**Background**
A maker of withdrawable medium-voltage circuit breakers needs a plug-in main contact: a tulip contact, a round socket that joins two conductors. It stays on the breaker's round contact arm and grips the cabinet's fixed contact when the truck is racked in. It carries current but never switches it. A three-pole breaker takes six.

**Goals**
- Carry 3150 A at 50 Hz with no contact above 105 °C in 40 °C indoor air.
- Carry 40 kA for 4 s and a 100 kA peak without welding.
- Keep every contact point pressing when the fixed contact is up to 1.5 mm off centre.
- Stay on the arm and in one piece when the truck is withdrawn.
- Come off and go on with a hand tool, with the truck out.

**Constraints**
- Volume: 12,000 a year.
- Fixed contact: 109 mm diameter with a rounded nose. It travels up to 25 mm past the line of contact.
- Contact arm: 109 mm diameter, with a groove 8 mm wide and 106 mm across its floor. The arm ends 6 mm beyond the groove.
- Envelope: at most 180 mm across and 65 mm long.
- Mass: at most 2 kg.
- Insulation: the whole product is live at 12 kV. The cabinet with the contact in place must pass a 75 kV impulse test.
- Handling: fitters may press on it by hand with up to 250 N.
- Ratings and type tests follow IEC 62271-1.

---

**What the current and the misalignment ask for**

The contact must bridge two 109 mm copper conductors that may be 1.5 mm out of line. The hard cases are the 100 kA peak, which can weld a contact point, and the off-centre contact, which unloads the fingers on one side.

**1. Loose fingers, not a slit sleeve.** A slit copper sleeve would be one piece. At 1.5 mm off centre its petals must flex 3 mm on one side to stay in touch on the other. Over 50 mm of free length, at 200 MPa, the thickness is 2σL²/(3Eδ) = 2·200·50²/(3·115,000·3) = 1.0 mm. Round a 110 mm circle that is about 335 mm² of copper, or 9.4 A/mm². Rigid fingers with separate springs can be as thick as the current needs.

**2. Sixty-four fingers, 3 mm thick.** Each carries 3150/64 = 49 A, and 1.56 kA at the peak. I take 15 N as the least force at a point. Clean silver then has about ½ρ√(πH/F) = 82 µΩ (ρ 16 nΩ·m, H 500 MPa), which gives 0.13 V at the peak against 0.37 V to melt. Thirty-two fingers of twice the thickness, under the same springs, would see 0.18 V.

**3. Pairs in groups of four.** Single fingers at an even pitch leave gaps of 3.2 mm at the post circle, too narrow for a useful post. I put two fingers in each slot. Thirty-two pairs at an even 11.25° would leave only 0.3 mm between a 5.9 mm post and a finger. Eight groups at 10.4° open a 13.8° gap for each post, with 1.7 mm on either side.

**The finger: one profile that does every job**

**4. Grip and lead-in.** The lobes stand on a 106 mm free bore, so the fixed contact holds each 1.5 mm further out. The 45° lead-in stays straight out to a radius of about 57 mm. On the arm, before the contact enters, the fingers lean inward by 3° and this falls to 56.4 mm, still just beyond the 56 mm that an off-centre contact reaches.

**5. A square tooth.** The tooth is 7.5 mm high for the 8 mm groove, on a 103 mm bore, so the groove also lifts it 1.5 mm and the finger stands upright in service. On entry the lead-in pushes a finger back with about 21·(1+0.2)/(1−0.2) = 32 N. Only about 20 N holds the tooth in, so a 45° ramp could climb out. The flanks are therefore square.

**6. A notch over the upper ring.** It is 5 mm deep. Passing the tooth over the arm takes 3.2 mm, which leaves 1.8 mm of ring still in the notch. It is 4.1 mm wide for a 3 mm sheet. The 0.55 mm of play each way is less than the 1.25 mm from ring to spring, so a pull on the ring reaches the fingers first.

**7. Copper section.** The waist is 12.5 mm wide. The narrowest path, from notch to spring seat, is about 7 mm, or 21 mm²: 2.3 A/mm². At 40 kA for 4 s that section warms by J²ρt/c = (30·10⁶)²·2·10⁻⁸·4/(3.45·10⁶), about 20 K. Backs 5 mm further out would add 58.5·5·3·64 mm³ of copper, 0.5 kg, and break the mass limit.

**Four springs in place of sixty-four**

**8. Garter springs, two at each end.** They load all the fingers with four pieces. The 1.6 mm wire is wound to 6.5 mm in 250 coils, at 1.95 N/mm. Stretched from 407 to 451 mm, with 30 N of initial tension, each pulls 115 N. A finger of an inner pair gets 115·0.1815/2 = 10.4 N from each spring. Moments about the middle of the tooth give 21 N at the lobe, or 19 N if the tooth bears only on its upper edge.

One such spring at each end would need 15/0.091 = 165 N. Its hooks would reach 1,410 MPa, 76% of the wire's 1,850 MPa. With two they see 1.32·16·115·4.9/(π·1.6³) + 57 = 980 MPa, or 53%.

**9. Joints between pairs.** A finger under a joint would lose one spring's push. Each joint is centred between two pairs, and the four are a quarter turn apart.

**A cage that guides and does not carry**

**10. Stainless 304 rings and posts.** They encircle one phase, so magnetic steel would heat. At rest the fingers stop on slot roots at radius 61 mm above and 59 mm below. In service they lift clear of both.

**11. Upper ring.** The 114 mm bore leaves 1 mm beside a contact that is 1.5 mm off centre; 112 mm would leave none. The closed slots are 15.8 mm long and pass the 15.5 mm finger heads. They end 0.2 mm short of the rim's bend. The rounded rim, 166 mm across, smooths the electric field outside the springs. The sheet is 3 mm thick for the fitter's hand. A palm covers about 80 mm of the rim and presses up to 17 mm outside the post heads. Only the posts hold the ring, 65 mm apart at the rim, so one post can take about two thirds of the push. Beside its head, 9.5 mm of sheet is left between two slots. At 250 N it sees 6·167·17/(9.5·3²) = 199 MPa, against about 210 MPa at yield. Sheet of 1.5 mm would see four times as much and stay bent.

**12. Lower ring.** Its slots are open outward. Closed slots of the same length would need a ring about 160 mm across. A spring rolled over that would reach about 250 N and break its hooks. The 139 mm comb lets it pass at about 127 N.

**Making 12,000 a year**

- Fingers (768,000): blanked from half-hard ETP copper strip, tumbled, plated with 8 µm of silver. This asks for one thickness and rounded corners. The 6.4 mm slots leave a plated pair 0.37 mm of play.
- Upper ring: blanked and the rim drawn; bore, slots and holes are pierced afterwards, so drawing cannot distort them. The post holes are little wider than the sheet is thick, so their punches are short and guided.
- Lower ring: pierced and blanked in one stroke, which keeps holes and slots in line.
- Posts (96,000): turned from annealed bar, the upper spigot 1.5 mm longer for the thicker ring. Heading a 5.9 mm bar down to 3.1 mm is a 72% reduction, too much for 304.
- Springs (48,000): 301 spring wire, coiled and hooked on a wire former, stress relieved at 350 °C and passivated.
- Bought in: raw stock, no finished parts.

**Order of assembly**

1. Stand eight posts in the lower ring, long spigots up, and lay the upper ring on, rim down.
2. Rivet both ends of each post.
3. Feed the fingers up from below, heads first and 8 mm out from their place, then push them in onto the slot roots. Hold them with a band.
4. Link each spring's hooks and roll it on over a cone from its own end, inner springs first. Set the joints between pairs.
5. Remove the band; check movement, bore and resistance.

**Check against the brief**

- 3150 A within 105 °C: to be tested to IEC 62271-1. I estimate a loss of 35 W on clean silver and allow 100 W with wear.
- 40 kA for 4 s, 100 kA peak: to be tested; the sums above leave room.
- 1.5 mm off centre: met. A far finger returns to its upper slot root only at 1.5·39.75/29.95 = 2.0 mm.
- Stays on the arm: met by calculation. Drag is about 4π·115·0.2 = 290 N, on 64 square teeth 1.5 mm deep in the groove, or 4.5 N each. It stays in one piece too, since this pull runs from finger to arm and not through the cage.
- Hand tool: missed for now. The cage lets the teeth open by 3.2 mm a side, but the expander is still to be designed, and only 1.5 mm is free between the arm and the lower ring. How its jaws reach the 64 teeth and lift them together has to be worked out, then tried on the arm. The model has no expander.
- 25 mm of travel: met. There are 36 mm from lobe to tooth, so over 4 mm remain above the arm's end.
- Envelope: met, 166 mm by 58.5 mm.
- Mass: met, 1.80 kg.
- 75 kV impulse: to be tested in the cabinet.
- 250 N by hand: to be tested. The 3 mm ring sees about 199 MPa of its 210 MPa under one palm. That leaves little room, and the sum spreads the load evenly over the palm. Before release the ring must be shown to stand 250 N from one palm. The cluster must be fitted with the expander and not forced by its rim.

Weak spots, of which I accept all but the last:
- The spring hooks rise to about 1,160 MPa on the expander.
- The coil's mean diameter is only 3.1 times the wire, close to the least that can be wound.
- Hard-drawn 301 can become slightly magnetic, so spring heating must be watched in the temperature test.
- Nothing but the fitter's care sets the spring joints between the pairs. This one I leave open: under the top spring's joint a finger would have only about 10 N at its lobe, short of the 15 N. Before release the upper ring needs marks for the joints, and step 5 a check of them.

design.py (build123d, millimetres) builds the pieces and their assembly, and ends with product, the parts list, where each made piece names the folder of its shop programs. Its other words: bodies: what moves as one, the first standing still; joins: how the copies of a body hold; joints: a tree, each at 0 in the pose drawn; flexible: thin and springy; stops: copies that meet at the end of a range; order: each copy with the way it comes from, and how far; show: about six seconds of the product at work; stands: false if it is held, hung or bolted down; set: formed after fitting; bends: pressed aside as the other moves; part_of: the larger machine; yearly: how many are made in a year; spec: the ratings, loads, sizes and flows of such a product; tools: tool points with their payload.

FILE: design.py
"""Tulip contact, 3150 A: 32 pairs of silvered fingers in a riveted cage, drawn inward by four garter springs."""
from itertools import pairwise
from math import atan, cos, degrees, pi, radians, sin, tan

from build123d import *


# Finger; _R is a radius of the cluster, _Z a height
FINGER_T, FINGER_L = 3, 58.5
BACK_R, WAIST_R = 68.5, 56
FIXED_CONTACT_D, LOBE_BORE = 109, 106  # standard tulip 109
LOBE_Z, LOBE_ROUND, LEAD_IN = 50, 4.5, 45
CROWN_ROUND, END_ROUND, CORNER_ROUND = 8, 2.5, 0.5
NOTCH_W = 4.1
TOOTH_TOP_Z, HEEL_ROUND = 14, 1.5
TOOTH_FOOT_Z, TOOTH_BORE = 6.5, 103
ARM_D, GROOVE_D = 109, 106  # the breaker's contact arm, and the groove that the teeth grip

# Cage, non-magnetic; the pairs stand in groups of four, with a post in the wider gap between two groups
POSTS, PAIRS_A_GROUP, PAIR_PITCH = 8, 4, 10.4
SHEET, UPPER_BORE, LOWER_BORE = 1.5, 114, 112
UPPER_SHEET = 3  # thicker, for a palm pressing on the rim
SLOT_W, SLOT_ROUND = 2 * FINGER_T + 0.4, 0.2
UPPER_Z, SLOT_END_R = 37.2, 76.8
RIM_D, RIM_H, RIM_ROUND = 166, 8.7, 6
LOWER_Z, LOWER_D, TIP_ROUND = 2, 139, 0.8
UPPER_ROOT_R, LOWER_ROOT_R = 61, 59  # the slot roots on which notch (5 deep) and heel rest
POST_D, POST_R, POST_ROUND = 5.9, 63.5, 0.2
POST_L = UPPER_Z - LOWER_Z - SHEET
HEAD_D, HEAD_H = 5, 1.3
RIVET_HOLE, SPIGOT_L, SPIGOT_LEAD = 3.3, 3.5, 0.5
SPIGOT_D = 3.1  # as turned; riveting swells it to fill the hole
SPIGOT_EXTRA = UPPER_SHEET - SHEET  # the upper spigot is longer, for the thicker ring

# Garter springs, 1.95 N/mm: stretched from 407 to 451 in service, each pulls 115 N with its initial tension.
# That is 21 to 24 N on each end of a finger, and 980 MPa in the hooks, 53% of the wire's strength
WIRE, COIL_D, COILS, OVER_SPRINGS = 1.6, 6.5, 250, 147
GARTER_R, COIL_R = (OVER_SPRINGS - COIL_D) / 2, (COIL_D - WIRE) / 2
JOINT_ANGLE, HOOK_NECK, HOOK_WRAP = 6, 2, 170  # a hook's mouth passes the other hook's wire
FITTED_L = 2 * pi * GARTER_R
FREE_L = COILS * WIRE + FITTED_L * JOINT_ANGLE / 360  # close wound
INITIAL_TENSION = 30  # newtons
PRELOAD = 0.2
SEAT_ZS = [52.4, 44.7, 16.2, 8.2]
# Each joint lies midway between two pairs, so that every finger has coils in all four seats
HOOKS_AT = [(57, 0), (-123, 180), (-33, 0), (147, 180)]  # each joint's angle and roll

POST_ANGLES = [360 / POSTS * k for k in range(POSTS)]
PAIR_ANGLES = [a + 180 / POSTS + (k - (PAIRS_A_GROUP - 1) / 2) * PAIR_PITCH
               for a in POST_ANGLES for k in range(PAIRS_A_GROUP)]


def polar(r, angle, z=0):
    return Vector(r * cos(radians(angle)), r * sin(radians(angle)), z)


def make_finger():
    """Inside: heel, tooth, a notch for the upper ring, lobe and lead-in. Outside: four spring seats.
    The tooth's flanks are square, since a ramp would climb out of the arm's groove under the racking thrust."""
    slope = tan(radians(LEAD_IN))
    apex = LOBE_BORE / 2 + LOBE_ROUND - LOBE_ROUND / sin(radians(LEAD_IN))
    corners = [(BACK_R, 0, END_ROUND),
               (BACK_R, FINGER_L, END_ROUND),
               (apex + (FINGER_L - LOBE_Z) / slope, FINGER_L, CROWN_ROUND),
               (apex, LOBE_Z, LOBE_ROUND),
               (WAIST_R, LOBE_Z - (WAIST_R - apex) * slope, END_ROUND),
               (WAIST_R, TOOTH_TOP_Z, HEEL_ROUND),
               (TOOTH_BORE / 2, TOOTH_TOP_Z, CORNER_ROUND),
               (TOOTH_BORE / 2, TOOTH_FOOT_Z, CORNER_ROUND),
               (LOWER_ROOT_R, TOOTH_FOOT_Z, HEEL_ROUND),
               (LOWER_ROOT_R, 0, HEEL_ROUND)]
    with BuildPart() as finger:
        with BuildSketch(Plane.XZ) as profile:
            Polygon(*[(r, z) for r, z, _ in corners], align=None)
            for r, z, radius in corners:
                fillet(profile.vertices().sort_by_distance((r, z))[0], radius)
            smooth = profile.vertices()
            with Locations((UPPER_ROOT_R, UPPER_Z + UPPER_SHEET / 2)):
                Rectangle(UPPER_ROOT_R, NOTCH_W, align=(Align.MAX, Align.CENTER), mode=Mode.SUBTRACT)
            with Locations(*[(GARTER_R + PRELOAD, z) for z in SEAT_ZS]):
                Circle(COIL_D / 2, mode=Mode.SUBTRACT)
            fillet(profile.vertices() - smooth, CORNER_ROUND)
        extrude(amount=FINGER_T)
    return finger.part


def ring_piercings(bore, root_r):
    """The bore, a slot for each pair of fingers and a hole for each post."""
    with BuildSketch() as piercings:
        Circle(bore / 2)
        with Locations(*[Rot(0, 0, a) * Pos((root_r + SLOT_END_R) / 2, 0) for a in PAIR_ANGLES]):
            RectangleRounded(SLOT_END_R - root_r, SLOT_W, SLOT_ROUND)
        with PolarLocations(POST_R, POSTS):
            Circle(RIVET_HOLE / 2)
    return piercings.sketch


def ring_form(inset):
    """The outside (inset 0) or inside (inset UPPER_SHEET) of the drawn upper ring."""
    with BuildPart() as form:
        with BuildSketch(Plane.XY.offset(UPPER_SHEET - RIM_H)):
            Circle(RIM_D / 2 - inset)
        extrude(amount=RIM_H - inset)
        fillet(form.edges().sort_by(Axis.Z)[-1], RIM_ROUND - inset)
    return form.part


def make_upper_ring():
    """Its slots are long enough to pass a finger's head; the turned-down rim smooths the electric field."""
    with BuildPart() as ring:
        add(ring_form(0))
        add(ring_form(UPPER_SHEET), mode=Mode.SUBTRACT)
        extrude(ring_piercings(UPPER_BORE, UPPER_ROOT_R), amount=RIM_H, both=True, mode=Mode.SUBTRACT)
    return ring.part


def make_lower_ring():
    """A flat comb, its slots open outward."""
    with BuildPart() as ring:
        with BuildSketch() as comb:
            Circle(LOWER_D / 2)
            add(ring_piercings(LOWER_BORE, LOWER_ROOT_R), mode=Mode.SUBTRACT)
            fillet(comb.vertices().group_by(SortBy.DISTANCE)[-1], TIP_ROUND)
        extrude(amount=SHEET)
    return ring.part


def spacer(spigot_l):
    """A post's shoulders set the rings apart; it has a spigot at each end."""
    with BuildPart() as body:
        Cylinder(POST_D / 2, POST_L)
        fillet(body.edges().filter_by(GeomType.CIRCLE), POST_ROUND)
        with Locations((0, 0, SPIGOT_EXTRA / 2)):
            Cylinder(SPIGOT_D / 2, POST_L + 2 * spigot_l + SPIGOT_EXTRA)
    return body.part


def post_blank():
    """As turned: the chamfered spigots find the holes of the rings."""
    with BuildPart() as blank:
        add(spacer(SPIGOT_L))
        circles = blank.edges().filter_by(GeomType.CIRCLE).sort_by(Axis.Z)
        chamfer([circles[0], circles[-1]], SPIGOT_LEAD)
    return blank.part


def make_post():
    """As riveted, with a domed head over each ring."""
    with BuildPart() as post:
        add(spacer(SHEET))
        with BuildSketch(Plane.XZ.shift_origin((0, 0, POST_L / 2 + UPPER_SHEET))):
            with BuildLine():
                Polyline((0, HEAD_H), (0, 0), (HEAD_D / 2, 0))
                TangentArc((0, HEAD_H), (HEAD_D / 2, 0), tangent=(1, 0))
            make_face()
        mirror(revolve(axis=Axis.Z), Plane.XY.offset(SPIGOT_EXTRA / 2))
    return post.part


def hook(start, heading):
    """From the last coil the wire turns toward the joint, loops across the coil's axis and returns to the coil."""
    centre = Vector(start.X, start.Y).normalized() * GARTER_R
    along = heading.cross(centre - start).normalized()
    across = (centre - start - heading * HOOK_NECK).normalized()
    neck_end = start + (heading + along) * HOOK_NECK
    tip = neck_end + (across * (1 - cos(radians(HOOK_WRAP))) + along * sin(radians(HOOK_WRAP))) * COIL_R
    return [Edge.make_tangent_arc(start, heading, neck_end), Edge.make_tangent_arc(neck_end, along, tip)]


def spring_arcs():
    """The wire's centre line: a hook, right-hand half coils under and over the ring's plane, and a hook."""
    step = (360 - JOINT_ANGLE) / (2 * COILS)
    points = [polar(GARTER_R + COIL_R * (-1) ** k, JOINT_ANGLE / 2 + k * step) for k in range(2 * COILS + 2)]
    first, *halves, last = [Edge.make_tangent_arc(a, (0, 0, -(-1) ** k), b)
                            for k, (a, b) in enumerate(pairwise(points))]
    neck = atan(HOOK_NECK / COIL_R) / pi
    first, last = first.trim(neck, 1), last.trim(0, 0.5 - neck)  # one hook lies flat, the other stands upright
    lead = [arc.reversed() for arc in reversed(hook(first @ 0, -(first % 0)))]
    return [*lead, first, *halves, last, *hook(last @ 1, last % 1)]


def make_garter_spring():
    """An extension spring, closed into a ring by linking its hooks."""
    arcs = spring_arcs()
    with BuildPart() as spring:
        with BuildSketch(Plane(arcs[0] @ 0, z_dir=arcs[0] % 0)):
            Circle(WIRE / 2)
        sweep(path=Wire(arcs), clean=False)
    return spring.part


if __name__ == "__main__":
    finger, post, spring = make_finger(), make_post(), make_garter_spring()
    seats = [Pos(0, 0, z) * Rot(0, 0, a) * Rot(roll, 0, 0) for z, (a, roll) in zip(SEAT_ZS, HOOKS_AT)]
    assembly = Compound(children=[
        Location((0, 0, LOWER_Z)) * make_lower_ring(),  # Lower ring-1
        Location((0, 0, UPPER_Z)) * make_upper_ring(),  # Upper ring-1
        *[Location(polar(POST_R, a, UPPER_Z - POST_L / 2)) * post for a in POST_ANGLES],  # Post
        *[Rot(0, 0, a) * Pos(0, y, 0) * finger for a in PAIR_ANGLES for y in (0, FINGER_T)],  # Finger
        *[seat * spring for seat in seats],  # Garter spring
    ])

PAIRS = {f"pair {n}": (a, [f"Finger-{2 * n - 1}", f"Finger-{2 * n}"]) for n, a in enumerate(PAIR_ANGLES, 1)}
RING_COPIES = ["Lower ring-1", "Upper ring-1"]
POST_COPIES = [f"Post-{k + 1}" for k in range(POSTS)]
SPRING_COPIES = [f"Garter spring-{k + 1}" for k in range(len(SEAT_ZS))]
FEED_OUT = (UPPER_ROOT_R + SLOT_END_R - LOBE_BORE / 2 - BACK_R) / 2  # a finger's head passes its slot this far out

# Off the arm, as drawn, a pair rocks on its heel as the fixed contact lifts its lobe. There is no pin: the slots
# guide it, the springs return it and the slot roots stop it
LIFT, RESERVE = (FIXED_CONTACT_D - LOBE_BORE) / 2, 2
PLUGGED, WIDEST = (round(degrees(lift / (LOBE_Z - LOWER_Z)), 1) for lift in (LIFT, LIFT + RESERVE))
JOINTS = [{"name": name, "type": "hinge", "on": "cage", "moves": name, "at": polar(LOWER_ROOT_R, a, LOWER_Z),
           "axis": polar(1, a + 90), "range": [0, WIDEST], "holds_by": "load"} for name, (a, _) in PAIRS.items()]

SEATED, EXPANDED = (GROOVE_D - TOOTH_BORE) / 2, (ARM_D - TOOTH_BORE) / 2 + 0.2
JOINTS[0] |= {"type": "turn-slide", "axis": polar(1, PAIR_ANGLES[0]), "about": JOINTS[0]["axis"],
              "range": {"slide": [0, EXPANDED], "turn": [0, WIDEST]}}
ROCKING = {"pair 1.turn" if name == "pair 1" else name: place for name, place in PAIRS.items()}
STROKE = [(1, 0.5), (0, 0)]

product = {
    "name": "Tulip contact 3150 A, 64 fingers",
    "yearly": 12000,
    "part_of": "withdrawable vacuum circuit breaker",
    "stands": False,  # it hangs on the breaker's contact arm
    "pieces": {
        "Finger": {"folder": "finger", "material": "copper ETP", "finish": "silver"},
        "Upper ring": {"folder": "upper_ring", "material": "stainless steel 304", "finish": "stainless steel"},
        "Lower ring": {"folder": "lower_ring", "material": "stainless steel 304", "finish": "stainless steel"},
        "Post": {"folder": "post", "material": "stainless steel 304", "finish": "stainless steel", "set": True},
        "Garter spring": {"folder": "garter_spring", "material": "stainless spring steel 301",
                          "finish": "stainless steel", "flexible": True},
    },
    "bodies": {"cage": RING_COPIES + POST_COPIES + SPRING_COPIES, **{name: pair for name, (_, pair) in PAIRS.items()}},
    "joins": [[post, ring, "stake"] for post in POST_COPIES for ring in RING_COPIES],
    "joints": JOINTS,
    "stops": [{"joint": "pair 1.slide", "at": 0, "between": ["Finger-1", "Lower ring-1"]},
              *[{"joint": name, "at": 0, "between": [pair[0], "Upper ring-1"]} for name, (_, pair) in ROCKING.items()]],
    "bends": [[spring, finger] for spring in SPRING_COPIES for _, pair in PAIRS.values() for finger in pair],
    "order": [
        {"put": ["Lower ring-1"]},
        {"put": POST_COPIES, "from": [0, 0, 1], "travel": 10},
        {"put": ["Upper ring-1"], "from": [0, 0, 1], "travel": 15},  # then both ends of each post are riveted
        *[{"put": [finger], "path": [polar(FEED_OUT, a), [0, 0, -FINGER_L]]}
          for a, pair in PAIRS.values() for finger in pair],
        *[{"put": [f"Garter spring-{n}"], "from": [0, 0, way], "travel": 25}
          for n, way in ((2, 1), (3, -1), (1, 1), (4, -1))],  # stretched over a cone, inner springs first
    ],
    "show": [{"move": {name: round(PLUGGED * (entered + side * cos(radians(a))), 2) for name, (a, _) in ROCKING.items()},
              "seconds": 2.5} for entered, side in STROKE],
    "spec": {
        "size": [RIM_D, RIM_D, FINGER_L], "grams": 1800,
        "volts": 12000, "amps": 3150, "hz": 50, "ka": 40, "bil_kv": 75, "watts_lost": 100, "cooling": "AN",
        "mates": [["Finger-1", f"tulip {FIXED_CONTACT_D}", [0, 0, FINGER_L], [0, 0, 1]],
                  ["Finger-1", f"contact arm {ARM_D}, groove {GROOVE_D}", [0, 0, TOOTH_FOOT_Z], [0, 0, -1]]],
        "loads": [{"on": "Upper ring-1", "newtons": 250, "way": [0, 0, -1]}],  # hands pressing on the cage
        "swap": {"pull": [0, 0, 1], "grip": "Upper ring-1", "release": "expander", "live": False, "tools": True},
    },
}
